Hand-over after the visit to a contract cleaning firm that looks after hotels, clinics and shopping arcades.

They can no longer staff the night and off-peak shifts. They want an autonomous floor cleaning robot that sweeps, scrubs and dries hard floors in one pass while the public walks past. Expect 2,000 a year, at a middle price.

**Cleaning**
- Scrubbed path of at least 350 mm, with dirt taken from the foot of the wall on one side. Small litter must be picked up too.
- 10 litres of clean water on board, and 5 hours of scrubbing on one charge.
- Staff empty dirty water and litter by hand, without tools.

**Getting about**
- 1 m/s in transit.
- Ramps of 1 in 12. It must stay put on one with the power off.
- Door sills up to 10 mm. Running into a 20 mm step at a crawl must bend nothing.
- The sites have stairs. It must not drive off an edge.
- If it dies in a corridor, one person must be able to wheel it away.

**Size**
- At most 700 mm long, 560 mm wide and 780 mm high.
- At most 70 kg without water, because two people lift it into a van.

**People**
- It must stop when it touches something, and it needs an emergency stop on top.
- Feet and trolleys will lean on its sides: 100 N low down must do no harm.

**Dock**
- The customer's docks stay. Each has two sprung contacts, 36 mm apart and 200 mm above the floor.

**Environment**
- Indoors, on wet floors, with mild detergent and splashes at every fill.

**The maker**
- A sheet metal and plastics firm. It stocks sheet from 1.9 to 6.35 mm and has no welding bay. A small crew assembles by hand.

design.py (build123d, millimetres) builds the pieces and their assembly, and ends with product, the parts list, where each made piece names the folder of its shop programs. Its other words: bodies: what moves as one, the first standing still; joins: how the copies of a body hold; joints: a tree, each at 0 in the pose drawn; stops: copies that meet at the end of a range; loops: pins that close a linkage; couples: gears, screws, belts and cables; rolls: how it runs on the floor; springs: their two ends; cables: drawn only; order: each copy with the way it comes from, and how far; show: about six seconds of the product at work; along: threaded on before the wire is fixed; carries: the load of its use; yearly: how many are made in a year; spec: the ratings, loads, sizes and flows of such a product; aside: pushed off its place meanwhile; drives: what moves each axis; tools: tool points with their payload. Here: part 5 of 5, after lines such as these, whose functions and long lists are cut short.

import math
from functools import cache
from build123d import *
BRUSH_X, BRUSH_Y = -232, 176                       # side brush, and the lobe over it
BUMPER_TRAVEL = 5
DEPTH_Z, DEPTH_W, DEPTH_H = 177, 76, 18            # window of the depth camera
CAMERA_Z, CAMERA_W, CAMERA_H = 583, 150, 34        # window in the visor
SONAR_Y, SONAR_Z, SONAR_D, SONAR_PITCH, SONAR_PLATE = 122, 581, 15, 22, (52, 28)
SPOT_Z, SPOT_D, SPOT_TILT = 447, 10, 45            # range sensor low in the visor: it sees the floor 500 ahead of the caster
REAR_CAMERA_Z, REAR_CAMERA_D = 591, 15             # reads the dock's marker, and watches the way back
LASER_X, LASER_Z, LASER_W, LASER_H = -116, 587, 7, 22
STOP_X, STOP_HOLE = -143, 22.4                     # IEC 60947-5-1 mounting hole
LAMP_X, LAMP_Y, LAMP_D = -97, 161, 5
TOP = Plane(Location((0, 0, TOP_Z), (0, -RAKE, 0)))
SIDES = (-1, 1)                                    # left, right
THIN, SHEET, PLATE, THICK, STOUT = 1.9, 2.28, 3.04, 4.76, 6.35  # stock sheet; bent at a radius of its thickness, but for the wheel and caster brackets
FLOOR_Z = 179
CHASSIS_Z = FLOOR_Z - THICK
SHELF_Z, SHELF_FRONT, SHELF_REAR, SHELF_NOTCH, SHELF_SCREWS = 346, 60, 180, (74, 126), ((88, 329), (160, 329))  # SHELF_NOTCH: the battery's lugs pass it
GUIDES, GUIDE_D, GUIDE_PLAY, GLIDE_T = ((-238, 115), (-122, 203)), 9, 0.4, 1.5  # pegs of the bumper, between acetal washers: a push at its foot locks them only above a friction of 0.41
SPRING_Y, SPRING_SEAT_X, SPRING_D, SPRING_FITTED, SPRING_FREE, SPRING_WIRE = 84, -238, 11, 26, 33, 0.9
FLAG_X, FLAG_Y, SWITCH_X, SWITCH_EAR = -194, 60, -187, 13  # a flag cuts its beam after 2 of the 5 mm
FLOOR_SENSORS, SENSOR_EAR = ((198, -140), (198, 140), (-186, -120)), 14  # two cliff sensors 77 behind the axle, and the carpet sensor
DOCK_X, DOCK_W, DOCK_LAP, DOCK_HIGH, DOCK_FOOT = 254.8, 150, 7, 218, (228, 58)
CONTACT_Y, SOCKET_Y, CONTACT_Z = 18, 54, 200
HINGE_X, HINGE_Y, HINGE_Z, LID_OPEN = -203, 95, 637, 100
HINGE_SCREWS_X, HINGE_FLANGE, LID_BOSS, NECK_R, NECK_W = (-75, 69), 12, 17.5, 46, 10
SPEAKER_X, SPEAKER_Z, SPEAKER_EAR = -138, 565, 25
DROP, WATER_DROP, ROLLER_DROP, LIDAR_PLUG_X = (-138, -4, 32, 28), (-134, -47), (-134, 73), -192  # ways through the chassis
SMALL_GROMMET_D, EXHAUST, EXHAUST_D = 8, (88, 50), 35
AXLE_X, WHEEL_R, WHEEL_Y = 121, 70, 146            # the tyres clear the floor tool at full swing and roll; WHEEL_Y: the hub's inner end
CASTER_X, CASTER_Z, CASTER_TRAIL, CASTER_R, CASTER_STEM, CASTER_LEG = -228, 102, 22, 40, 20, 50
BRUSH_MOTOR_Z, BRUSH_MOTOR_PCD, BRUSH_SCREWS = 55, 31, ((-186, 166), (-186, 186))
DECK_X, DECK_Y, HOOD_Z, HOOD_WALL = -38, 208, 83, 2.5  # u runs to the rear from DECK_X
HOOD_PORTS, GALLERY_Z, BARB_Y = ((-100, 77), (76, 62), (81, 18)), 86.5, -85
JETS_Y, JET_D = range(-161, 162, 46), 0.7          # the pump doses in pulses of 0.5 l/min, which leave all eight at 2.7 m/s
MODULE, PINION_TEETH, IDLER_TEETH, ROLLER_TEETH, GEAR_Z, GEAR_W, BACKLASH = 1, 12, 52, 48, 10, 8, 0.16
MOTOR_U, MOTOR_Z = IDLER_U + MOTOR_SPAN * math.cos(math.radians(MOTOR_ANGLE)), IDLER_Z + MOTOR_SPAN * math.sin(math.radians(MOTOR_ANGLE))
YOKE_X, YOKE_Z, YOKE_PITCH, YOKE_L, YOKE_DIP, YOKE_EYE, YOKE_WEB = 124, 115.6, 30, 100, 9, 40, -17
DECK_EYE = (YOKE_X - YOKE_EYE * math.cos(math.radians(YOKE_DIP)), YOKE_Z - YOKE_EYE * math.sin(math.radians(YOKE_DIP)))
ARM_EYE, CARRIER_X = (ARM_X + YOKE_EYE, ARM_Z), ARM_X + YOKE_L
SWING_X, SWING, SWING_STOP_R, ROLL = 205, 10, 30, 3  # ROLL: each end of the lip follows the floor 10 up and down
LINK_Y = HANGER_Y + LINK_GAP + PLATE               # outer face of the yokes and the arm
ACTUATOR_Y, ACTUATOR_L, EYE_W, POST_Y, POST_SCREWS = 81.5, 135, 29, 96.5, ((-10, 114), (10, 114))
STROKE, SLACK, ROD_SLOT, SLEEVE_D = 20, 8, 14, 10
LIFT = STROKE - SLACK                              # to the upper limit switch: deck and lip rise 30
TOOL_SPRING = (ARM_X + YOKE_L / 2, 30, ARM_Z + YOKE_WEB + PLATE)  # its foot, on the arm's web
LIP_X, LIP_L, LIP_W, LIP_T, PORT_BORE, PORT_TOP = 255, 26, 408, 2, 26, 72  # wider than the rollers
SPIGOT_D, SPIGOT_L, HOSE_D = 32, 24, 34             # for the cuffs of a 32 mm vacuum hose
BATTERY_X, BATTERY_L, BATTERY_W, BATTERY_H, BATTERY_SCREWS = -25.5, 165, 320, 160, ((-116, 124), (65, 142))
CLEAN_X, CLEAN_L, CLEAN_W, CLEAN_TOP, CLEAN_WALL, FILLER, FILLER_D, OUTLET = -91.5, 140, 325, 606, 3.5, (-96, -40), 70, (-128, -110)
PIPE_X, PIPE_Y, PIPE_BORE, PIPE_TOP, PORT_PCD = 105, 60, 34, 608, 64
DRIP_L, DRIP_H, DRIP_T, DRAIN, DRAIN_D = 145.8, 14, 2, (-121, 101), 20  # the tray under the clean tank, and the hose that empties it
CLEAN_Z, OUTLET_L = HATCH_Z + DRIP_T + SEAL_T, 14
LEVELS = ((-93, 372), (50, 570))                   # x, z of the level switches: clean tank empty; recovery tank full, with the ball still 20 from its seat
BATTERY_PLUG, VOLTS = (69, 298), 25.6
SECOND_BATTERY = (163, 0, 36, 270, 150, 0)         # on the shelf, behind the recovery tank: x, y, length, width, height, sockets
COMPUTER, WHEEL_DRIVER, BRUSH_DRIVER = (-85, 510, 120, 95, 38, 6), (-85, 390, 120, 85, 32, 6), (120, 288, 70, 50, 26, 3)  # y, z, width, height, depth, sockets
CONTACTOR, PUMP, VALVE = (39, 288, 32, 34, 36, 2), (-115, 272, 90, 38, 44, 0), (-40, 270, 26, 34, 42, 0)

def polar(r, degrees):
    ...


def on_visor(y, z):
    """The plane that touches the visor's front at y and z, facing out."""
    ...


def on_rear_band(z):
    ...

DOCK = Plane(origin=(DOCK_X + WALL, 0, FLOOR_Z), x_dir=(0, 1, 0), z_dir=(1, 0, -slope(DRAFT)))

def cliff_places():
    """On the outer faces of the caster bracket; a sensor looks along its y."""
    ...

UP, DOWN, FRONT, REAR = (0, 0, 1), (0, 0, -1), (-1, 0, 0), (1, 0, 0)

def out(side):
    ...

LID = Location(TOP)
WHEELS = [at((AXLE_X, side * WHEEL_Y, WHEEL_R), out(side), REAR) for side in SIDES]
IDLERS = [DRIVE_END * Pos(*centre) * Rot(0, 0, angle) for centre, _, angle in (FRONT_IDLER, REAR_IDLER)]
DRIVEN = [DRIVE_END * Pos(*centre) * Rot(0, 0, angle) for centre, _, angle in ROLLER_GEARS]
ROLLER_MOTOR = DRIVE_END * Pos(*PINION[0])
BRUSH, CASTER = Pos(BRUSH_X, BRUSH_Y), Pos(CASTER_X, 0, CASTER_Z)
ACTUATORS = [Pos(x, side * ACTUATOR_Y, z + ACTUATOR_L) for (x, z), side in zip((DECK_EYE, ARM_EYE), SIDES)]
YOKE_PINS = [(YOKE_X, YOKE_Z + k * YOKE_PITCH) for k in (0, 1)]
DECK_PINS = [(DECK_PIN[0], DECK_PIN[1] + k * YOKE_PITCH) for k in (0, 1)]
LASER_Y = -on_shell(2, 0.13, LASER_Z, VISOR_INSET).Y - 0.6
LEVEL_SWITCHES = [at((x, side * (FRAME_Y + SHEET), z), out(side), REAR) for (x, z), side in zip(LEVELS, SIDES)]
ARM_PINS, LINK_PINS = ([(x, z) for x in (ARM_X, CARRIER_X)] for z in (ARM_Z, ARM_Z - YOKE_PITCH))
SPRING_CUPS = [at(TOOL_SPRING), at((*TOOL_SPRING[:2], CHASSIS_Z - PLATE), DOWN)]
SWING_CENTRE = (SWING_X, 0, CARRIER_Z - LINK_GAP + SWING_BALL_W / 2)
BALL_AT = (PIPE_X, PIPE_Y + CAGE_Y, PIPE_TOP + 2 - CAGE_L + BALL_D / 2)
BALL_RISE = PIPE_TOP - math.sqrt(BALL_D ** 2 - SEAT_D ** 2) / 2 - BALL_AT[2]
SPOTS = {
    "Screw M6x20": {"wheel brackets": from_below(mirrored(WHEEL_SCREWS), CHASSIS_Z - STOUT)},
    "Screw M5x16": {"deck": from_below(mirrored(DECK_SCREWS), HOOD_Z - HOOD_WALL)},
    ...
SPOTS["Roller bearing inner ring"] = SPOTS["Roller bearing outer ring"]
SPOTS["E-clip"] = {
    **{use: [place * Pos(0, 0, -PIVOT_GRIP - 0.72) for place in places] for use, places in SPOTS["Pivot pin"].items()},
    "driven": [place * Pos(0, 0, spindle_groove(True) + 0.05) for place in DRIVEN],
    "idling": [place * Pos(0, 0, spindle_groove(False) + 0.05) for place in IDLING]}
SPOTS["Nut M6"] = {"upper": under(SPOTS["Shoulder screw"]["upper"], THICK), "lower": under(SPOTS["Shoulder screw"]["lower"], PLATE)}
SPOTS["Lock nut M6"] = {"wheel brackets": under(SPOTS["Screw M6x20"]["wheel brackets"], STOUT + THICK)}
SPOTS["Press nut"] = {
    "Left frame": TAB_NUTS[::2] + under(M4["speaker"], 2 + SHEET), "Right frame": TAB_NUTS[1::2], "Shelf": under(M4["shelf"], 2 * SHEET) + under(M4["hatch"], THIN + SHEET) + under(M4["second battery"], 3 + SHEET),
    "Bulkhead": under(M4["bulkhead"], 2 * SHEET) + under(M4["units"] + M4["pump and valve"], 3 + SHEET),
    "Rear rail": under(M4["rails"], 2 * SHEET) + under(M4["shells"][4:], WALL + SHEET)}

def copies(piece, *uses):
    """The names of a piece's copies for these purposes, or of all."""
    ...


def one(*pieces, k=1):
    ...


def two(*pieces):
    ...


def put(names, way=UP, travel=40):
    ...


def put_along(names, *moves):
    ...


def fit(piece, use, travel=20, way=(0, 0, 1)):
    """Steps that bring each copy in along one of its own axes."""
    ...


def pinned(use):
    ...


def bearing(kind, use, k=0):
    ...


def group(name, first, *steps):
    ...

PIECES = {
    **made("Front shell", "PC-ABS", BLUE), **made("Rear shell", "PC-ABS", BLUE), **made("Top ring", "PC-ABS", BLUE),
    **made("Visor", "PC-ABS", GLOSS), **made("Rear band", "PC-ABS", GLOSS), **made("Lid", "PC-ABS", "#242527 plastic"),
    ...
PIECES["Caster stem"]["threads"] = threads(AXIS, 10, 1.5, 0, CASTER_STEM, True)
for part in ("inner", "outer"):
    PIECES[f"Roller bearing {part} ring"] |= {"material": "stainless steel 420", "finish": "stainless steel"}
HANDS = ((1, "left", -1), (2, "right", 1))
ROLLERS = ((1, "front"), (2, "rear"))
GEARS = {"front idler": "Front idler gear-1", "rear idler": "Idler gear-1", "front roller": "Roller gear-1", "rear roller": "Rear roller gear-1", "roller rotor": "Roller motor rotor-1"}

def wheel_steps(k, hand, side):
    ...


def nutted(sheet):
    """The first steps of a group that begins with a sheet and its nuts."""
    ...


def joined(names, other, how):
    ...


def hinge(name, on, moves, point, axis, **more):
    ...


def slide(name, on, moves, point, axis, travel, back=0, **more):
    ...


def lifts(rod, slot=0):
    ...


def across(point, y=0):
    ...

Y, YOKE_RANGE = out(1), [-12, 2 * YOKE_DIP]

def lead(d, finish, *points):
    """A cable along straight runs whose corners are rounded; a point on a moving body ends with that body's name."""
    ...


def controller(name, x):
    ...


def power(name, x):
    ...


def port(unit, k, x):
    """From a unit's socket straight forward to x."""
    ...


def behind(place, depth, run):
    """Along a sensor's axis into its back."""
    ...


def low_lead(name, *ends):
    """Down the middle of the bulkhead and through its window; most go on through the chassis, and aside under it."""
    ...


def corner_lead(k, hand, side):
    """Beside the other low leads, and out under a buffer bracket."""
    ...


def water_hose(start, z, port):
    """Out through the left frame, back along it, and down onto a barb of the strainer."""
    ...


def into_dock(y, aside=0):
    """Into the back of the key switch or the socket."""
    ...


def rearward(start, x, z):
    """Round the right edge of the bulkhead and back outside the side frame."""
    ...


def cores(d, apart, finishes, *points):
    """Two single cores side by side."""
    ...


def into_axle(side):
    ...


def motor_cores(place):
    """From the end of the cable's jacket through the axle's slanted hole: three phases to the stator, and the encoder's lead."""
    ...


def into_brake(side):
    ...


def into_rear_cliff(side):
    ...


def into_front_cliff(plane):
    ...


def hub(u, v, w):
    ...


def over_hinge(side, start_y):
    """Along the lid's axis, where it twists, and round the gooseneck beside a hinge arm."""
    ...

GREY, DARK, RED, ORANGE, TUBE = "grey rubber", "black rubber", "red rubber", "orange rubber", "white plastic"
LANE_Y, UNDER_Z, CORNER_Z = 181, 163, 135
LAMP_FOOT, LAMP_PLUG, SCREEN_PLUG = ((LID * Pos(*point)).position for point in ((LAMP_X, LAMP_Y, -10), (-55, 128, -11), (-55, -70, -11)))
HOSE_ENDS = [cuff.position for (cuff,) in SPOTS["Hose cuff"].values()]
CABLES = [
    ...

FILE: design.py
    lead(3, DARK, *power("coil", -221), *port(CONTACTOR, 1, -221)[::-1]),
    *cores(5, UP, (RED, DARK), *power("wheel driver", -240), *port(WHEEL_DRIVER, 2, -240)[::-1]),
    lead(6, RED, *power("brush driver", -221), *port(BRUSH_DRIVER, 1, -221)[::-1]),
    lead(4, RED, *power("computer", -240), (-240, -40, 423), *port(COMPUTER, 3, -240)[::-1]),
    lead(3, "yellow rubber", *power("safety", -194), *controller("safety", -194)[::-1]),
    lead(5, RED, *power("controller", -204), *controller("supply", -204)[::-1]),
    lead(6, RED, *rearward(power("fan", -212), PIPE_X, 274), (PIPE_X, PIPE_Y + 37, 274)),
    *[lead(4, finish, *rearward([(x, y, z + 2.5 * side) for x, y, z in power("dock", -212)], 204, 262 + 2.5 * side), (204, 100, 262 + 2.5 * side),
           (DOCK_X - 7, side * CONTACT_Y, 250), (DOCK_X - 7, side * CONTACT_Y, CONTACT_Z + 3)) for side, finish in zip(SIDES, (DARK, RED))],
    lead(6, RED, *rearward(power("socket", -212), 194, 280), (194, SOCKET_Y, 280), *into_dock(SOCKET_Y)),
    lead(3, "yellow rubber", *rearward(power("interlock", -209), 194, 286), (194, SOCKET_Y - 6, 286), *into_dock(SOCKET_Y, -6)),
    lead(4, DARK, *rearward(power("key", -212), 204, 292), (204, -SOCKET_Y, 292), *into_dock(-SOCKET_Y)),
    *cores(4, UP, (RED, DARK), *power("second pack", -192), (-192, LANE_Y + 1, 440), (196, LANE_Y + 1, 450), (196, 60, 450), (SECOND_BATTERY[0] + SECOND_BATTERY[2] / 2, 60, 450)),
    lead(4, DARK, (SECOND_BATTERY[0] + SECOND_BATTERY[2] / 2, -SOCKET_Y - 6, 380), (204, -SOCKET_Y - 6, 380), *into_dock(-SOCKET_Y, -6)),
    lead(4, DARK, *rearward([*power("mode", -214), (-214, 100, 330)], 204, 252), (204, 6 - SOCKET_Y, 252), *into_dock(-SOCKET_Y, 6)),
    lead(4, GREY, *power("pack", -200), (-200, BATTERY_PLUG[0] + 8, 318), (-200, BATTERY_PLUG[0] + 8, 289), (BATTERY_X - BATTERY_L / 2 - 14, BATTERY_PLUG[0] + 6, 289)),
    lead(3, GREY, *power("charge", -228), (-228, 90, 380), (-228, 90, 520), *controller("charge", -222)[::-1]),
    lead(8, ORANGE, *port(WHEEL_DRIVER, 5, -233), (-233, -LANE_Y - 5, 356.5), *into_axle(-1)),
    lead(8, ORANGE, *port(WHEEL_DRIVER, 0, -252), (-252, 130, 335), (-214, LANE_Y + 5, 335), *into_axle(1)),
    *motor_cores(WHEELS[0]), *motor_cores(WHEELS[1]),
    lead(3, ORANGE, *port(WHEEL_DRIVER, 1, -224), (-224, -50, 325), (-244, -20, 325), (-244, 40, 325), *power("brake feed", -244)[::-1]),
    lead(3, ORANGE, *power("left brake", -196), (-196, 3 - LANE_Y, 340), *into_brake(-1)),
    lead(3, ORANGE, *power("right brake", -192), (-192, 55, 326), (-192, LANE_Y - 3, 322), *into_brake(1)),
    lead(7, ORANGE, *port(BRUSH_DRIVER, 0, -230), (-230, ROLLER_DROP[1], 272), (*ROLLER_DROP, 272), (*ROLLER_DROP, 125),
         (DECK_X + MOTOR_U, 77, MOTOR_Z, "deck"), (DECK_X + MOTOR_U, DECK_Y - 104, MOTOR_Z, "deck")),
    lead(3, GREY, *controller("computer", -227), (-227, -30, 495), (-227, -114, 495), *port(COMPUTER, 4, -227)[::-1]),
    lead(3, GREY, *controller("wheel driver", -225), (-225, 30, 435), (-225, -95, 435), *port(WHEEL_DRIVER, 3, -225)[::-1]),
    lead(3, GREY, *controller("brush driver", -220), *port(BRUSH_DRIVER, 2, -220)[::-1]),
    lead(3, GREY, *controller("fan", -212), (-212, LANE_Y + 12, 467), (PIPE_X - 20, LANE_Y + 12, 284), (PIPE_X, 130, 284), (PIPE_X, PIPE_Y + 37, 284)),
    lead(4, DARK, *controller("deck lift", -200), (-200, LANE_Y + 7, 486), (137, LANE_Y + 7, 264), (137, 60, 240), (125, 15, 205), (DECK_EYE[0], 0, 200), (DECK_EYE[0], -25, 200),
         (DECK_EYE[0], -45, 222, "deck actuator"), (DECK_EYE[0], 13 - ACTUATOR_Y, 222, "deck actuator")),
    lead(4, DARK, *controller("tool lift", -200), (-200, LANE_Y + 7, 508), (147, LANE_Y + 7, 292), (147, LANE_Y + 7, 255), (147, 130, 245), (142, 100, 205),
         (152, ACTUATOR_Y, 222, "tool actuator"), (ARM_EYE[0] - 13, ACTUATOR_Y, 222, "tool actuator")),
    low_lead("pump", (-152, -85, 312), (-152, -85, PUMP[1] + PUMP[3] / 2)),
    low_lead("valve", (-142, VALVE[0], 304), (-142, VALVE[0], VALVE[1] + VALVE[3] / 2)),
    low_lead("side brush", (BRUSH_X + 10, 202, UNDER_Z), (BRUSH_X, BRUSH_Y, UNDER_Z), (BRUSH_X, BRUSH_Y, BRUSH_MOTOR_Z + 82)),
    low_lead("carpet", (FLOOR_SENSORS[2][0] + 8, FLOOR_SENSORS[2][1], UNDER_Z)),
    *[low_lead(f"{hand} cliff", *into_front_cliff(plane)) for (_, hand, _), plane in zip(HANDS, cliff_places())],
    *[corner_lead(*hand) for hand in HANDS],
    lead(3, GREY, *controller("left rear cliff", -191), (-191, 12, 566), (-191, -150, 566), (-180, 4 - LANE_Y, 520), *into_rear_cliff(-1)),
    lead(3, GREY, *controller("right rear cliff", -191), (-191, 160, 553), (-180, LANE_Y - 4, 520), *into_rear_cliff(1)),
    lead(3, GREY, *controller("clean level", -196), (-196, 0, 562), (-196, -150, 562), (-186, -LANE_Y, 505), (LEVELS[0][0], -LANE_Y - 14, 400), *behind(LEVEL_SWITCHES[0], -6, -16)),
    lead(3, GREY, *controller("recovery level", -200), (-200, LANE_Y + 3, 535), (10, LANE_Y + 3, 525), *behind(LEVEL_SWITCHES[1], -6, -14)),
    *[low_lead(f"{hand} bumper", (SWITCH_X, side * FLAG_Y, UNDER_Z), (SWITCH_X, side * FLAG_Y, FLOOR_Z)) for _, hand, side in HANDS],
    *[lead(3, GREY, *behind(place * Pos(side * SONAR_PITCH / 2, 0), 13, 11)[::-1], (-222, side * 86, 585), hub(side * 66, 6, 13), hub(side * 26, 6, 13)) for side, place in zip(SIDES, SPOTS["Sonar"]["visor"])],
    *[lead(3, GREY, (LASER_X - 6, side * (LASER_Y - 13), LASER_Z), (-170, side * (LASER_Y - 15), LASER_Z), (-203, side * 160, 573), (-203, side * 85, 573), hub(side * 55, -6, 13), hub(side * 26, -6, 13)) for side in SIDES],
    lead(3, GREY, *behind(Location(on_visor(0, SPOT_Z)), 14, 11)[::-1], (-236, 20, 446), (-236, 56, 446), (-232, 56, 520), *controller("range", -218)[::-1]),
    lead(4, DARK, (-234, 14, CAMERA_Z - 13), (-234, 14, 556), hub(14, -27, 9), hub(14, -12, 9)),
    lead(3, DARK, *behind(Location(on_rear_band(REAR_CAMERA_Z)), 20, 12)[::-1], (200, 135, 596), (150, 186, 596), (-150, 190, 598), (-190, 160, 580), (-186, 110, 572), (-184, 50, 572), hub(10, 0, 32), hub(10, 0, 18)),
    lead(3, GREY, *controller("left receiver", -225), (-225, 12, 441), (-225, -175, 441), (-190, -203, 441), (-82, -203, 441), (-82, -200, 270), *behind(SPOTS["Receiver"]["slot"][0], 9, 15)),
    lead(3, GREY, *controller("right receiver", -200), (-200, 150, 450), (-200, 195, 450), (-82, 200, 400), (-82, 200, 270), *behind(SPOTS["Receiver"]["slot"][1], 9, 15)),
    lead(4, DARK, *port(COMPUTER, 0, -233), (-233, -6, 440), (-233, -6, 272), (-126, -6, 272), (-126, -6, 154), (LIDAR_PLUG_X, 0, 154), (LIDAR_PLUG_X, 0, FLOOR_Z)),
    lead(4, DARK, *port(COMPUTER, 1, -233), (-233, -13, 425), (-233, -13, 272), (-126, -13, 272), (-126, -13, 140), (-235, -13, 140), (-269, -13, 140, "bumper"), (-269, -13, DEPTH_Z - 11, "bumper")),
    lead(6, DARK, *port(COMPUTER, 2, -250), (-250, -75, 385), (-250, -30, 385), (-246, -14, 530), hub(-14, -38, 9), hub(-14, -12, 9)),
    lead(3, DARK, *port(COMPUTER, 5, -226), (-226, -150, 520), (-190, -179, 548), (-172, -179, SPEAKER_Z), (SPEAKER_X - 20, -179, SPEAKER_Z)),
    lead(4, DARK, hub(-14, 12, 13), *over_hinge(-1, -14), (HINGE_X + NECK_R + 12, 7 - HINGE_Y, 636, "lid"), (SCREEN_PLUG.X, SCREEN_PLUG.Y, 636, "lid"), (*SCREEN_PLUG, "lid")),
    lead(4, "yellow rubber", *power("stop", -240), (-240, 60, 345), (-240, 95, 345), (-236, 75, 545), (-192, 45, 560), (-192, 45, 615), *over_hinge(1, 50),
         (HINGE_X + NECK_R + 9, HINGE_Y - 7, 636, "lid"), (STOP_X - 3, 45, 632, "lid"), (STOP_X, 10.5, 632, "lid")),
    lead(3.6, GREY, (*LAMP_PLUG, "lid"), (LAMP_PLUG.X, LAMP_PLUG.Y, 636, "lid"), (LAMP_FOOT.X, LAMP_Y, 636, "lid"), (*LAMP_FOOT, "lid")),
    # Water: tank, strainer, pump, valve, gallery; and from the drip tray through the chassis. Air: floor tool, hose port.
    water_hose([(*OUTLET, CLEAN_Z - OUTLET_L - 5), (*OUTLET, 300)], 278, 1),
    water_hose([(-132, PUMP[0] - PUMP[2] / 2, PUMP[1])], 258, -1),
    lead(DRAIN_D, TUBE, (*DRAIN, SHELF_Z), (*DRAIN, 150)),
    lead(8, TUBE, (-146, PUMP[0] + PUMP[2] / 2, PUMP[1]), (-146, VALVE[0] - VALVE[2] / 2, PUMP[1])),
    lead(8, TUBE, (*WATER_DROP, VALVE[1] - VALVE[3] / 2), (*WATER_DROP, 140), (-100, BARB_Y, GALLERY_Z + 13.5, "deck"), (DECK_X - 12, BARB_Y, GALLERY_Z + 13.5, "deck")),
    lead(HOSE_D, "dark grey plastic", (*HOSE_ENDS[0], "floor tool"), (*HOSE_ENDS[0] + Vector(0, 0, 66), "floor tool"), tuple(HOSE_ENDS[1] - Vector(0, 0, 73)), tuple(HOSE_ENDS[1]))]


product = {
    "name": "Commercial floor cleaning robot",
    "yearly": 2000,
    "pieces": PIECES,
    "bodies": {
        "frame": one("Chassis"),
        **{f"{hand} wheel": one("Drum", "Drum cover", "Tyre", "Magnet ring", "Pole ring", "Brake armature", "Shaft seal", "Cover bearing outer ring", "Drum bearing outer ring", k=k)
           + copies("Screw M3x8", f"{hand} drum", f"{hand} armature") for k, hand, _ in HANDS},
        "caster fork": one("Caster fork"), "caster wheel": one("Caster wheel"),
        "side brush": one("Brush shaft", "Brush hub") + copies("Tuft") + copies("Screw M3x8", "brush hub"),
        "bumper": one("Bumper", "Depth camera") + copies("Guide washer") + copies("Glide washer") + copies("Screw 3.5x13", "guides", "depth camera"),
        "lid": one("Lid", "Touchscreen", "Stop switch", "Status lamp") + two("Hinge arm", "Hinge shaft") + copies("Ring nut", "stop") + copies("Screw M3x6", "lid"),
        "stop button": one("Stop button"), "float ball": one("Float ball"),
        "lower yoke": one("Yoke") + copies("Bush", "lower yoke") + [copies(piece, "lower")[0] for piece in ("Shoulder screw", "Nut M6")],
        "upper yoke": one("Yoke", k=2) + copies("Bush", "upper yoke"),
        "deck": one("Hood", "Litter tray", "Water elbow", "Gear case", "Gear cover", "Gear gasket", "Idler plate", "Roller motor", "Deck bracket") + two("Idler pin") + copies("Gallery plug")
        + copies("Roller bearing outer ring") + copies("Screw M5x16") + copies("Lock nut M5") + copies("Screw M4x12", "gear case") + copies("Screw M3x8", "roller motor") + copies("Screw 3.5x13", "gear cover")
        + copies("Thumb screw", "idler plate") + copies("Pivot pin", "deck") + copies("E-clip", "deck"),
        "roller rotor": one("Roller motor rotor"),
        **{f"{place} idler": [GEARS[f"{place} idler"], f"Idler bush-{k}"] for k, place in ROLLERS},
        **{f"{place} roller": [GEARS[f"{place} roller"]] + one("Roller", "Drive spindle", "Idler spindle", k=k) + copies("Roller bearing inner ring")[k - 1::2] + copies("E-clip", "driven", "idling")[k - 1::2] for k, place in ROLLERS},
        "deck actuator": one("Actuator"), "deck rod": one("Actuator rod"), "tool actuator": one("Actuator", k=2), "tool rod": one("Actuator rod", k=2),
        "deck sleeve": one("Sleeve"), "tool sleeve": one("Sleeve", k=2),
        "tool arm": one("Tool arm", "Spring cup") + copies("Screw M4x8", "lower cup") + copies("Bush", "arm") + [copies(piece, "lower")[1] for piece in ("Shoulder screw", "Nut M6")],
        **{f"{hand} link": one("Tool link", k=k) + copies("Bush", f"{hand} link") for k, hand, _ in HANDS},
        "tool carrier": one("Tool carrier", "Swing bearing", "Swing circlip") + copies("Pivot pin", "carrier") + copies("E-clip", "carrier"), "swing ball": one("Swing ball"),
        "floor tool": one("Swing plate", "Tool body", "Squeegee lip", "Sole", "Mop cloth", "Hose cuff", "Swing washer") + copies("Knob") + copies("Insert M5") + copies("Insert M4", "tool") + copies("Screw M4x8", "sole")
        + copies("Pivot pin", "swing") + copies("E-clip", "swing")},
    "joins": [
        *[join for k, hand, _ in HANDS for join in (
            [f"Stator-{k}", f"Axle-{k}", "press"], [f"Encoder-{k}", f"Stator-{k}", "glue"], [f"Magnet ring-{k}", f"Drum-{k}", "glue"], [f"Tyre-{k}", f"Drum-{k}", "glue"],
            [f"Shaft seal-{k}", f"Drum cover-{k}", "press"], [bearing("Cover", hand)[1], f"Drum cover-{k}", "press"], [bearing("Drum", hand)[1], f"Drum-{k}", "press"],
            *joined(one("Cover bearing inner ring", "Drum bearing inner ring", k=k), f"Axle-{k}", "press"), [f"Pole ring-{k}", f"Drum cover-{k}", "glue"],
            [f"Axle nut-{k}", f"Axle-{k}", "glue"],  # thread locker
            [f"Hinge shaft-{k}", f"Hinge arm-{k}", "press"], [f"Buffer-{k}", "Caster bracket-1", "glue"], *joined(copies("Buffer", hand), f"Buffer bracket-{k}", "glue"),
            [f"Ball catch-{k}", f"{hand.title()} stay-1", "press"], *joined(copies("Bush", f"{hand} link"), f"Tool link-{k}", "press"),
            *joined(copies("Magnet", hand), f"{hand.title()} skirt-1", "glue"), *joined(copies("Magnet", hand), "Chassis-1", "magnet"),
            *joined(copies("Roller bearing inner ring", "inboard", "outboard")[k - 1::2], f"Drive spindle-{k}", "press"), [bearing("Roller", "idling", k - 1)[0], f"Idler spindle-{k}", "press"],
            [f"Idler bush-{k}", GEARS[f"{ROLLERS[k - 1][1]} idler"], "press"], [f"Tank pad-{k}", "Bulkhead-1", "glue"])],
        *joined(copies("Roller bearing outer ring", "inboard", "outboard") + two("Idler pin"), "Gear case-1", "press"), *joined(copies("Roller bearing outer ring", "idling"), "Idler plate-1", "press"),
        *joined(copies("Bush", "lower yoke"), "Yoke-1", "press"), *joined(copies("Bush", "upper yoke"), "Yoke-2", "press"), *joined(copies("Bush", "arm"), "Tool arm-1", "press"), ["Swing bearing-1", "Tool carrier-1", "press"],
        ["Swing circlip-1", "Swing bearing-1", "snap"],
        *joined(copies("Tuft"), "Brush hub-1", "glue"), [*copies("Screw M3x8", "brush hub"), "Brush shaft-1", "glue"],  # epoxy; thread locker
        *[[nut, screw, "glue"] for nut, screw in zip(copies("Nut M6"), copies("Shoulder screw"))],  # thread locker
        *joined(copies("Gallery plug"), "Hood-1", "glue"),  # thread sealant
        *joined(copies("Insert M5") + copies("Insert M4", "tool"), "Tool body-1", "press"), *joined(copies("Insert M4", "ring"), "Top ring-1", "press"),  # the knurled inserts are melted in
        *joined(copies("Standoff"), "Bulkhead-1", "press"), *[join for sheet in SPOTS["Press nut"] for join in joined(copies("Press nut", sheet), f"{sheet}-1", "press")],
        *joined(copies("Sonar") + one("Range sensor") + copies("Line laser"), "Visor-1", "glue"), ["Rear camera-1", "Rear band-1", "glue"], *joined(copies("Receiver"), "Slot liner-1", "glue"),
        ["Touchscreen-1", "Lid-1", "glue"], ["Status lamp-1", "Lid-1", "glue"],
        ["Mop cloth-1", "Sole-1", "glue"],  # hook tape is glued to the sole, and the cloth peels off it for washing
        ["Filler cap-1", "Clean tank-1", "snap"], *joined(one("Tank outlet", "Clean tank"), "Tank grommet-1", "press"), *joined(one("Sieve", "Float cage"), "Recovery tank-1", "press"),
        ["Hose cuff-1", "Tool body-1", "press"], ["Hose cuff-2", "Hose port-1", "press"], *joined(two("Port seal"), "Shelf-1", "glue"), ["Tank gasket-1", "Tank lid-1", "glue"],
        ["Litter tray-1", "Idler plate-1", "snap"], ["Silencer-1", "Suction fan-1", "press"],
        ["Gear gasket-1", "Gear cover-1", "glue"], ["Tray seal-1", "Bulkhead-1", "glue"],
        *joined(one("Battery hatch") + two("Port seal"), "Recovery tank-1", "rests")],
    "joints": [
        *[hinge(f"{hand} wheel", "frame", f"{hand} wheel", (AXLE_X, side * (WHEEL_Y + 27), WHEEL_R), Y) for _, hand, side in HANDS],
        hinge("caster swivel", "frame", "caster fork", CASTER.position, UP), hinge("caster wheel", "caster fork", "caster wheel", (CASTER_X + CASTER_TRAIL, 0, CASTER_R), Y),
        hinge("side brush", "frame", "side brush", (BRUSH_X, BRUSH_Y, BRUSH_MOTOR_Z), UP),
        slide("bumper", "frame", "bumper", (GUIDES[0][0], 0, FLOOR_Z), REAR, BUMPER_TRAVEL),
        hinge("lid", "frame", "lid", (HINGE_X, 0, HINGE_Z), out(-1), range=[0, LID_OPEN], holds_by=one("Torque hinge", "Hinge shaft")),
        slide("shut-off", "frame", "float ball", BALL_AT, UP, BALL_RISE, holds_by="load"),
        slide("stop", "lid", "stop button", (LID * Pos(STOP_X, 0, 10)).position, -TOP.z_dir, 4, holds_by=one("Stop switch", "Stop button")),
        hinge("deck actuator", "frame", "deck actuator", ACTUATORS[0].position, Y, range=[-3, 3]),
        slide("deck lift", "deck actuator", "deck rod", (DECK_EYE[0], -ACTUATOR_Y, DECK_EYE[1] + 35), UP, LIFT, SLACK),
        slide("deck float", "deck rod", "deck sleeve", SPOTS["Sleeve"]["rods"][0].position, UP, ROD_SLOT, after={"deck lift": -SLACK}, holds_by="load"),
        hinge("lower yoke", "frame", "lower yoke", across(YOKE_PINS[0]), Y, range=YOKE_RANGE),
        hinge("upper yoke", "frame", "upper yoke", across(YOKE_PINS[1]), Y, range=YOKE_RANGE),
        hinge("deck", "lower yoke", "deck", across(DECK_PINS[0]), Y, range=[-angle for angle in YOKE_RANGE[::-1]]),
        hinge("roller rotor", "deck", "roller rotor", ROLLER_MOTOR.position, Y),
        *[hinge(f"{place} idler", "deck", f"{place} idler", (IDLERS[k - 1] * Pos(0, 0, GEAR_Z + 4)).position, Y) for k, place in ROLLERS],
        *[hinge(f"{place} roller", "deck", f"{place} roller", DRIVEN[k - 1].position, Y) for k, place in ROLLERS],
        hinge("tool actuator", "frame", "tool actuator", ACTUATORS[1].position, Y, range=[-3, 3]),
        slide("tool lift", "tool actuator", "tool rod", (ARM_EYE[0], ACTUATOR_Y, ARM_EYE[1] + 35), UP, LIFT, SLACK),
        slide("tool float", "tool rod", "tool sleeve", SPOTS["Sleeve"]["rods"][1].position, UP, ROD_SLOT, after={"tool lift": -SLACK}, holds_by="load"),
        hinge("tool arm", "frame", "tool arm", across(ARM_PINS[0]), out(-1), range=YOKE_RANGE),
        *[hinge(f"{hand} link", "frame", f"{hand} link", across(LINK_PINS[0], side * LINK_Y), out(-1), range=YOKE_RANGE) for _, hand, side in HANDS],
        hinge("tool carrier", "tool arm", "tool carrier", across(ARM_PINS[1]), Y, range=YOKE_RANGE),
        hinge("tool roll", "tool carrier", "swing ball", SWING_CENTRE, REAR, range=[-ROLL, ROLL], after={"tool lift": LIFT, "tool float": 0}, holds_by="load"),
        hinge("tool swing", "swing ball", "floor tool", SWING_CENTRE, UP, range=[-SWING, SWING], holds_by="load")],
    "loops": [
        {"between": ["upper yoke", "deck"], "at": across(DECK_PINS[1]), "axis": Y},
        *[{"between": [f"{hand} link", "tool carrier"], "at": across(LINK_PINS[1], side * LINK_Y), "axis": Y} for _, hand, side in HANDS],
        {"between": ["deck sleeve", "lower yoke"], "at": (DECK_EYE[0], -ACTUATOR_Y, DECK_EYE[1]), "axis": Y},
        {"between": ["tool sleeve", "tool arm"], "at": (ARM_EYE[0], ACTUATOR_Y, ARM_EYE[1]), "axis": Y}],
    "couples": [
        {"follows": follows, "drive": drive, "ratio": -ratio, "between": [GEARS[follows], GEARS[drive]]} for follows, drive, ratio in (
            ("rear idler", "rear roller", ROLLER_TEETH / IDLER_TEETH), ("roller rotor", "rear idler", IDLER_TEETH / PINION_TEETH),
            ("front idler", "rear idler", 1), ("front roller", "front idler", IDLER_TEETH / ROLLER_TEETH))],
    "stops": [
        {"joint": "lid", "at": 0, "between": ["Lid-1", "Top ring-1"]}, {"joint": "lid", "at": LID_OPEN, "between": ["Hinge arm-2", "Top ring-1"]},
        {"joint": "bumper", "at": 0, "between": ["Bumper-1", "Chassis-1"]}, {"joint": "bumper", "at": BUMPER_TRAVEL, "between": ["Bumper-1", "Buffer-1"]},
        *[{"joint": "tool roll", "at": end, "between": ["Swing plate-1", "Tool carrier-1"]} for end in (-ROLL, ROLL)],
        *[{"joint": "stop", "at": end, "between": ["Stop button-1", "Stop switch-1"]} for end in (0, 4)],
        *[{"joint": "shut-off", "at": end, "between": ["Float ball-1", "Float cage-1"]} for end in (0, BALL_RISE)],
        *[{"joint": joint, "at": end, "between": one("Sleeve", "Actuator rod", k=k)} for k, joint in ((1, "deck float"), (2, "tool float")) for end in (0, ROD_SLOT)],
        *[{"joint": "tool swing", "at": end, "between": [copies("Pivot pin", "swing")[1], "Tool carrier-1"]} for end in (-SWING, SWING)]],
    "springs": [{"copy": f"Bumper spring-{k}", "from": ["frame", (SPRING_SEAT_X, side * SPRING_Y, CHASSIS_Z + THICK / 2)],
                 "to": ["bumper", (SPRING_SEAT_X - SPRING_FITTED, side * SPRING_Y, CHASSIS_Z + THICK / 2)]} for k, _, side in HANDS]
    + [{"copy": "Tool spring-1", "from": ["tool arm", TOOL_SPRING], "to": ["frame", SPRING_CUPS[1].position]}],
    "drives": [
        *[{"joint": f"{hand} wheel", "by": one("Stator", "Magnet ring", k=k), "rated": 6, "peak": 14, "speed": 990, "brake": True} for k, hand, _ in HANDS],
        {"joint": "side brush", "by": one("Brush motor", "Brush shaft"), "rated": 0.5, "peak": 1.2, "speed": 900},
        {"joint": "rear roller", "by": one("Roller motor", "Roller motor rotor"), "rated": 1.7, "peak": 3.4, "speed": 4500},  # for both rollers
        # An actuator has no brake: its screw locks itself
        *[{"joint": joint, "by": one("Actuator", "Actuator rod", k=k), "rated": 400, "peak": 500, "speed": 6, "brake": True} for k, joint in ((1, "deck lift"), (2, "tool lift"))]],

    "rolls": {"along": FRONT, "wheels": [["left wheel", "Tyre-1"], ["right wheel", "Tyre-2"], ["caster wheel", "Caster wheel-1"]]},
    "tools": [{"on": "Clean tank-1", "at": (CLEAN_X, 0, (CLEAN_Z + CLEAN_TOP) / 2), "payload_kg": 10}],  # the payload is the water
    "carries": [{"on": ["Shelf-1"], "newtons": 160}, {"on": ["Battery hatch-1"], "newtons": 130}],
    "cables": CABLES,
    "order": [
        *wheel_steps(*HANDS[0]), *wheel_steps(*HANDS[1]),
        *[group(f"{place} idler", [GEARS[f"{place} idler"]], put(one("Idler bush", k=k), Y, 12)) for k, place in ROLLERS],
        group("gear cover", one("Gear cover"), put(one("Gear gasket"), out(-1))),
        *[group(f"{place} drive spindle", one("Drive spindle", k=k), put(bearing("Roller", "inboard", k - 1), Y)) for k, place in ROLLERS],
        # The outboard bearings are pressed home by both rings at once, while the spindle's hexagon stands on the anvil.
        group("gearbox", one("Gear case"), *[put([f"@{place} drive spindle"], out(-1)) for _, place in ROLLERS], *[put(bearing("Roller", "outboard", k), Y, 25) for k in (0, 1)], put(two("Idler pin"), Y),
              put(one("Roller motor", "Roller motor rotor"), out(-1)), *fit("Screw M3x8", "roller motor", 30), put(one("Roller gear", "Rear roller gear"), Y),
              *fit("E-clip", "driven", 10, (-1, 0, 0)), put(["@front idler"], Y), put(["@rear idler"], Y), put(["@gear cover"], Y), *fit("Screw 3.5x13", "gear cover")),
        *[group(f"{place} idler spindle", one("Idler spindle", k=k), put(bearing("Roller", "idling", k - 1), out(-1))) for k, place in ROLLERS],
        group("idler end", one("Idler plate"), put(["@front idler spindle"], Y), put(["@rear idler spindle"], Y), *fit("E-clip", "idling", 12, (-1, 0, 0))),
        group("deck", one("Hood"), *fit("Gallery plug", "hood"), put(one("Water elbow")), put(one("Deck bracket")), *fit("Screw M5x16", "deck"), *fit("Lock nut M5", "deck"), put(["@gearbox"], Y, 110), *fit("Screw M4x12", "gear case"),
              put(two("Roller"), out(-1), 420), put(["@idler end"], out(-1)), *fit("Thumb screw", "idler plate"), put(one("Litter tray"), out(-1), 440)),
        *[group(use, one("Yoke", k=k), *fit("Bush", use, 8, DOWN)) for k, use in ((1, "lower yoke"), (2, "upper yoke"))],
        group("arm", one("Tool arm"), *fit("Bush", "arm", 8, DOWN), put(one("Spring cup")), *fit("Screw M4x8", "lower cup")),
        group("hanger", one("Hanger"), put(one("Spring cup", k=2), DOWN), *fit("Screw M4x8", "upper cup")),
        group("carrier", one("Tool carrier"), put(one("Swing bearing", "Swing ball"), DOWN), put(one("Swing circlip"), UP, 10), put(one("Swing washer"), DOWN), put(one("Swing plate"), DOWN), *pinned("swing")),
        *[step for k, hand, _ in HANDS for step in (
            group(f"{hand} link", one("Tool link", k=k), *fit("Bush", f"{hand} link", 8, DOWN)), group(f"{hand} stay", [f"{hand.title()} stay-1"], put(one("Ball catch", "Catch ball", k=k), FRONT)),
            group(f"{hand} buffers", one("Buffer bracket", k=k), put(copies("Buffer", hand), FRONT)))],
        group("tool", one("Tool body"), *fit("Insert M5", "tool"), *fit("Insert M4", "tool"), put(one("Squeegee lip"), DOWN), put(one("Sole"), DOWN), *fit("Screw M4x8", "sole"), put(one("Mop cloth"), DOWN)),
        group("caster", one("Caster bracket"), put(one("Caster stem", "Caster fork", "Caster wheel"), DOWN), put(one("Caster nut"), UP, 25), put(two("Buffer"), FRONT)),
        group("brush drive", one("Brush bracket"), put(one("Brush motor", "Brush shaft")), *fit("Screw M3x8", "brush motor")),
        group("side brush", one("Brush hub"), *fit("Tuft", "brush", 12)),
        group("bumper", one("Bumper"), put(one("Depth camera"), REAR), *fit("Screw 3.5x13", "depth camera")),
        group("liner", one("Slot liner"), *fit("Receiver", "slot", 14)),
        group("shelf", *nutted("Shelf"), put(one("Suction fan", "Hose port"), DOWN), *fit("Screw M4x8", "fan"), *fit("Screw 3.5x13", "hose port"), put(two("Port seal")), *fit("Hose cuff", "port"), put(one("Silencer"), DOWN)),
        *[group(sheet.lower(), *nutted(sheet)) for sheet in ("Left frame", "Right frame", "Rear rail")],
        group("electrics", *nutted("Bulkhead"), put(one("Signal trim", "Power trim"), FRONT), put(two("Tank pad") + one("Tray seal"), REAR), *fit("Standoff", "boards", 12, DOWN), put(one("Computer", "Wheel driver", "Brush driver", "Contactor", "Controller board", "Power board"), FRONT),
              *fit("Screw M4x8", "units"), *fit("Screw M3x6", "boards"), put(one("Pump", "Water valve"), REAR), *fit("Screw M4x8", "pump and valve")),
        group("clean tank", one("Clean tank"), put(one("Tank grommet"), DOWN), put(one("Tank outlet"), DOWN), put(one("Filler cap"))),
        group("tank lid", one("Tank lid"), put(one("Tank gasket"), DOWN), put(one("Tank handle")), *fit("Screw 3.5x13", "handle")),
        group("recovery tank", one("Recovery tank"), put(one("Sieve"), UP, 110), put(one("Float cage", "Float ball"), UP, 110), put(["@tank lid"]),
              *[put(one("Tank latch", k=k), out(side), 45) for k, _, side in HANDS], *fit("Screw 3.5x13", "latches")),
        group("lid", one("Lid"), put(one("Status lamp"), TOP.z_dir), put(one("Stop switch", "Stop button"), TOP.z_dir, 50), *fit("Ring nut", "stop", 45)),
        group("visor", one("Visor"), *fit("Sonar", "visor"), put(one("Range sensor"), on_visor(0, SPOT_Z).z_dir), *fit("Line laser", "visor", 20, DOWN)),
        group("band", one("Rear band"), put(one("Rear camera"), on_rear_band(REAR_CAMERA_Z).z_dir)),
        *[group(f"{hand} hinge", one("Hinge arm", k=k), put(one("Torque hinge", "Hinge shaft", k=k), out(side), 20)) for k, hand, side in HANDS],
        group("head", one("Top ring"), *fit("Insert M4", "ring"), *[put([f"@{hand} hinge"], DOWN, 70) for _, hand, _ in HANDS], *fit("Screw 3.5x13", "hinges"), put(["@band"], DOWN), put(["@visor"], DOWN),
              put(one("Camera bracket"), DOWN), *fit("Screw M4x8", "visor"), *fit("Screw M4x12", "camera bracket"), put(one("Stereo camera"), FRONT, 50), put(one("Sensor hub"), REAR), *fit("Screw M3x8", "camera")),
        *[group(f"{hand} skirt", [f"{hand.title()} skirt-1"], *fit("Magnet", hand)) for _, hand, _ in HANDS],
        {"put": one("Chassis")}, *fit("Grommet", "chassis"), *fit("Small grommet", "chassis"), put(one("Chassis trim")),
        put(one("Lidar") + two("Bumper switch")), *fit("Screw M3x8", "lidar"), *fit("Screw M3x6", "switches"), put(two("Rear cliff sensor", "Corner cliff sensor") + one("Carpet sensor"), DOWN), *fit("Screw M3x6", "floor sensors"),
        put(two("Wheel bracket"), DOWN), put(["@hanger"], DOWN), put(["@caster"], DOWN), *fit("Screw M5x10", "caster"), *fit("Cliff sensor", "front"), *fit("Screw M3x6", "cliff sensors"),
        put(["@brush drive"], DOWN), *fit("Screw M5x8", "under the chassis"), *fit("Screw M6x20", "wheel brackets"), *fit("Lock nut M6", "wheel brackets"),
        *[put(one("Brake", k=k), out(side), 60) for k, _, side in HANDS], *fit("Screw M4x8", "brakes"), *[put([f"@{hand} buffers"], DOWN) for _, hand, _ in HANDS], *fit("Screw M5x10", "buffers"),
        put(two("Bumper spring"), FRONT), put(copies("Glide washer")), put(["@bumper"], UP, 200), put(copies("Guide washer"), DOWN), *fit("Screw 3.5x13", "guides"),
        put(["@liner"], UP, 60), put(one("Dock plate") + two("Actuator post")), *fit("Screw M4x8", "liner and dock"), *fit("Screw M5x10", "posts"),
        put(one("Key switch", "Charging socket") + copies("Dock contact"), DOCK.z_dir), *fit("Ring nut", "dock", 26), *fit("Contact nut", "dock", 14),
        *[put([f"@{level} yoke"], across(polar(-1, YOKE_DIP)), 50) for level in ("upper", "lower")], *pinned("yokes"), put(one("Tool spring"), DOWN, 30), put(["@arm"], DOWN, 60),
        *[put([f"@{hand} link"], DOWN) for _, hand, _ in HANDS], *pinned("arm"), put(["@carrier"], DOWN, 70), *pinned("carrier"),
        *[put(one("Actuator", "Actuator rod", k=k), UP, 160) for k in (1, 2)], *fit("Sleeve", "rods", 32),
        *[step for end in ("upper", "lower") for step in (*fit("Shoulder screw", end, 44), *fit("Nut M6", end, 12))],
        put_along(["@deck"], (4, 0, -8), (0, 0, -150)), *[put_along(copies("Pivot pin", "deck")[k - 1::2], (0, side * 14, 0), (32, 0, 0), (0, 0, -200)) for k, _, side in HANDS], *fit("E-clip", "deck", 12, (-1, 0, 0)),
        *[step for k, hand, side in HANDS for step in (put([f"@{hand} wheel"], out(side), 60), put(one("Axle washer", k=k), out(-side), 20), put(one("Axle nut", k=k), out(-side), 20))],
        *[put([f"@{hand} stay"], out(side), 100) for _, hand, side in HANDS], *fit("Screw M5x8", "stays"),
        put(["@side brush"], DOWN), *fit("Screw M3x8", "brush hub"), put(["@tool"], DOWN), *fit("Knob", "tool", 14), *fit("Hose cuff", "tool"),
        put(one("Strainer"), UP, 80), *fit("Screw M4x8", "strainer"), *[put_along([f"@{hand} frame"], (15, 0, 0), (0, 0, 100)) for _, hand, _ in HANDS], *fit("Screw M5x8", "frames"), put(one("Hose trim"), out(-1)),
        put_along(["@shelf"], (0, 0, 120), (400, 0, 0)), *fit("Screw M4x8", "shelf"), put(["@electrics"], FRONT, 100), *fit("Screw M4x8", "bulkhead"),
        put(one("Battery"), UP, 490), *fit("Screw M5x8", "battery"), put(one("Second battery"), UP, 300), *fit("Screw M4x8", "second battery"), put_along(one("Battery hatch"), (0, 0, 34), (25, 0, 0), (0, 0, 300)), *fit("Screw M4x8", "hatch"),
        put_along(one("Drip tray"), (0, 0, 18), (25, 0, 0), (0, 0, 320)), put(one("Port seal", k=3)), put(["@clean tank"], UP, 340), put(one("Tank strap"), UP, 70), *fit("Screw M4x8", "strap"),
        put(["@rear rail"], UP, 130), *fit("Screw M4x8", "rails"), put(one("Speaker"), out(-1)), *fit("Screw M4x8", "speaker"),
        put(["@recovery tank"], UP, 300), *[put(one("Level switch", k=k), out(side)) for k, _, side in HANDS], *fit("Screw M3x6", "level switches"),
        put(one("Front shell"), UP, 500), put(one("Rear shell"), UP, 500), *fit("Screw M4x8", "shells"),
        put(["@head"], UP, 230), *fit("Screw M4x8", "ring"), put(["@lid"], TOP.z_dir, 60), *fit("Screw M3x6", "lid"), put(one("Touchscreen"), TOP.z_dir),
        *[put_along([f"@{hand} skirt"], (0, 0, -19), (0, side * 260, 0)) | {"aside": {f"Catch ball-{k}": [1.6, 0, 0]}} for k, hand, side in HANDS]],
    "show": [
        {"move": lifts(LIFT), "seconds": 0.7},
        {"move": {**lifts(0), "side brush": 360, "rear roller": 720}, "seconds": 0.7},
        {"move": {**lifts(-SLACK, SLACK), "side brush": 540, "rear roller": 1080}, "seconds": 0.3, "steady": True},
        {"move": {**lifts(-SLACK, SLACK), "roll": 450, "side brush": 1800, "rear roller": 3600, "tool swing": 8}, "seconds": 2, "steady": True},
        {"move": {**lifts(0), "bumper": BUMPER_TRAVEL, "tool swing": 0}, "seconds": 0.4},
        {"move": {**lifts(LIFT), "bumper": 0}, "seconds": 0.6},
        {"move": {**lifts(LIFT), "roll": 250}, "seconds": 0.7},
        {"move": {**lifts(LIFT), "lid": LID_OPEN}, "seconds": 1}],
    # Watts while scrubbing: fan turned down to 90, rollers 70, wheels 25, brakes 22, side brush, pump and valve 14, computer and sensors 45.
    # With every motor at its rating it takes 790 W, and the packs last 2.0 hours.
    "spec": {"size": [616, 502, 690], "grams": 63000, "volts": VOLTS, "watts": 266, "run_hours": 5,
             "flows": [{"of": "water", "bar": 1, "in": (*FILLER, CLEAN_TOP), "out": (DECK_X, JETS_Y[0], HOOD_Z - 1), "bore": 0.5},
                       {"of": "air", "bar": 0.15, "in": (LIP_X, 100, 20), "out": (LIP_X, 0, PORT_TOP - 8), "bore": 16},  # on through the hose
                       {"of": "air", "bar": 0.15, "in": (PIPE_X, -PIPE_Y, SHELF_Z - 15), "out": (PIPE_X, PIPE_Y, SHELF_Z - 10), "bore": 12, "open": {"shut-off": 0}, "shut": {"shut-off": BALL_RISE}},
                       {"of": "air", "bar": 0.01, "in": (*EXHAUST, SHELF_Z - 75), "out": (*EXHAUST, CHASSIS_Z - 2), "bore": 16}]},
}
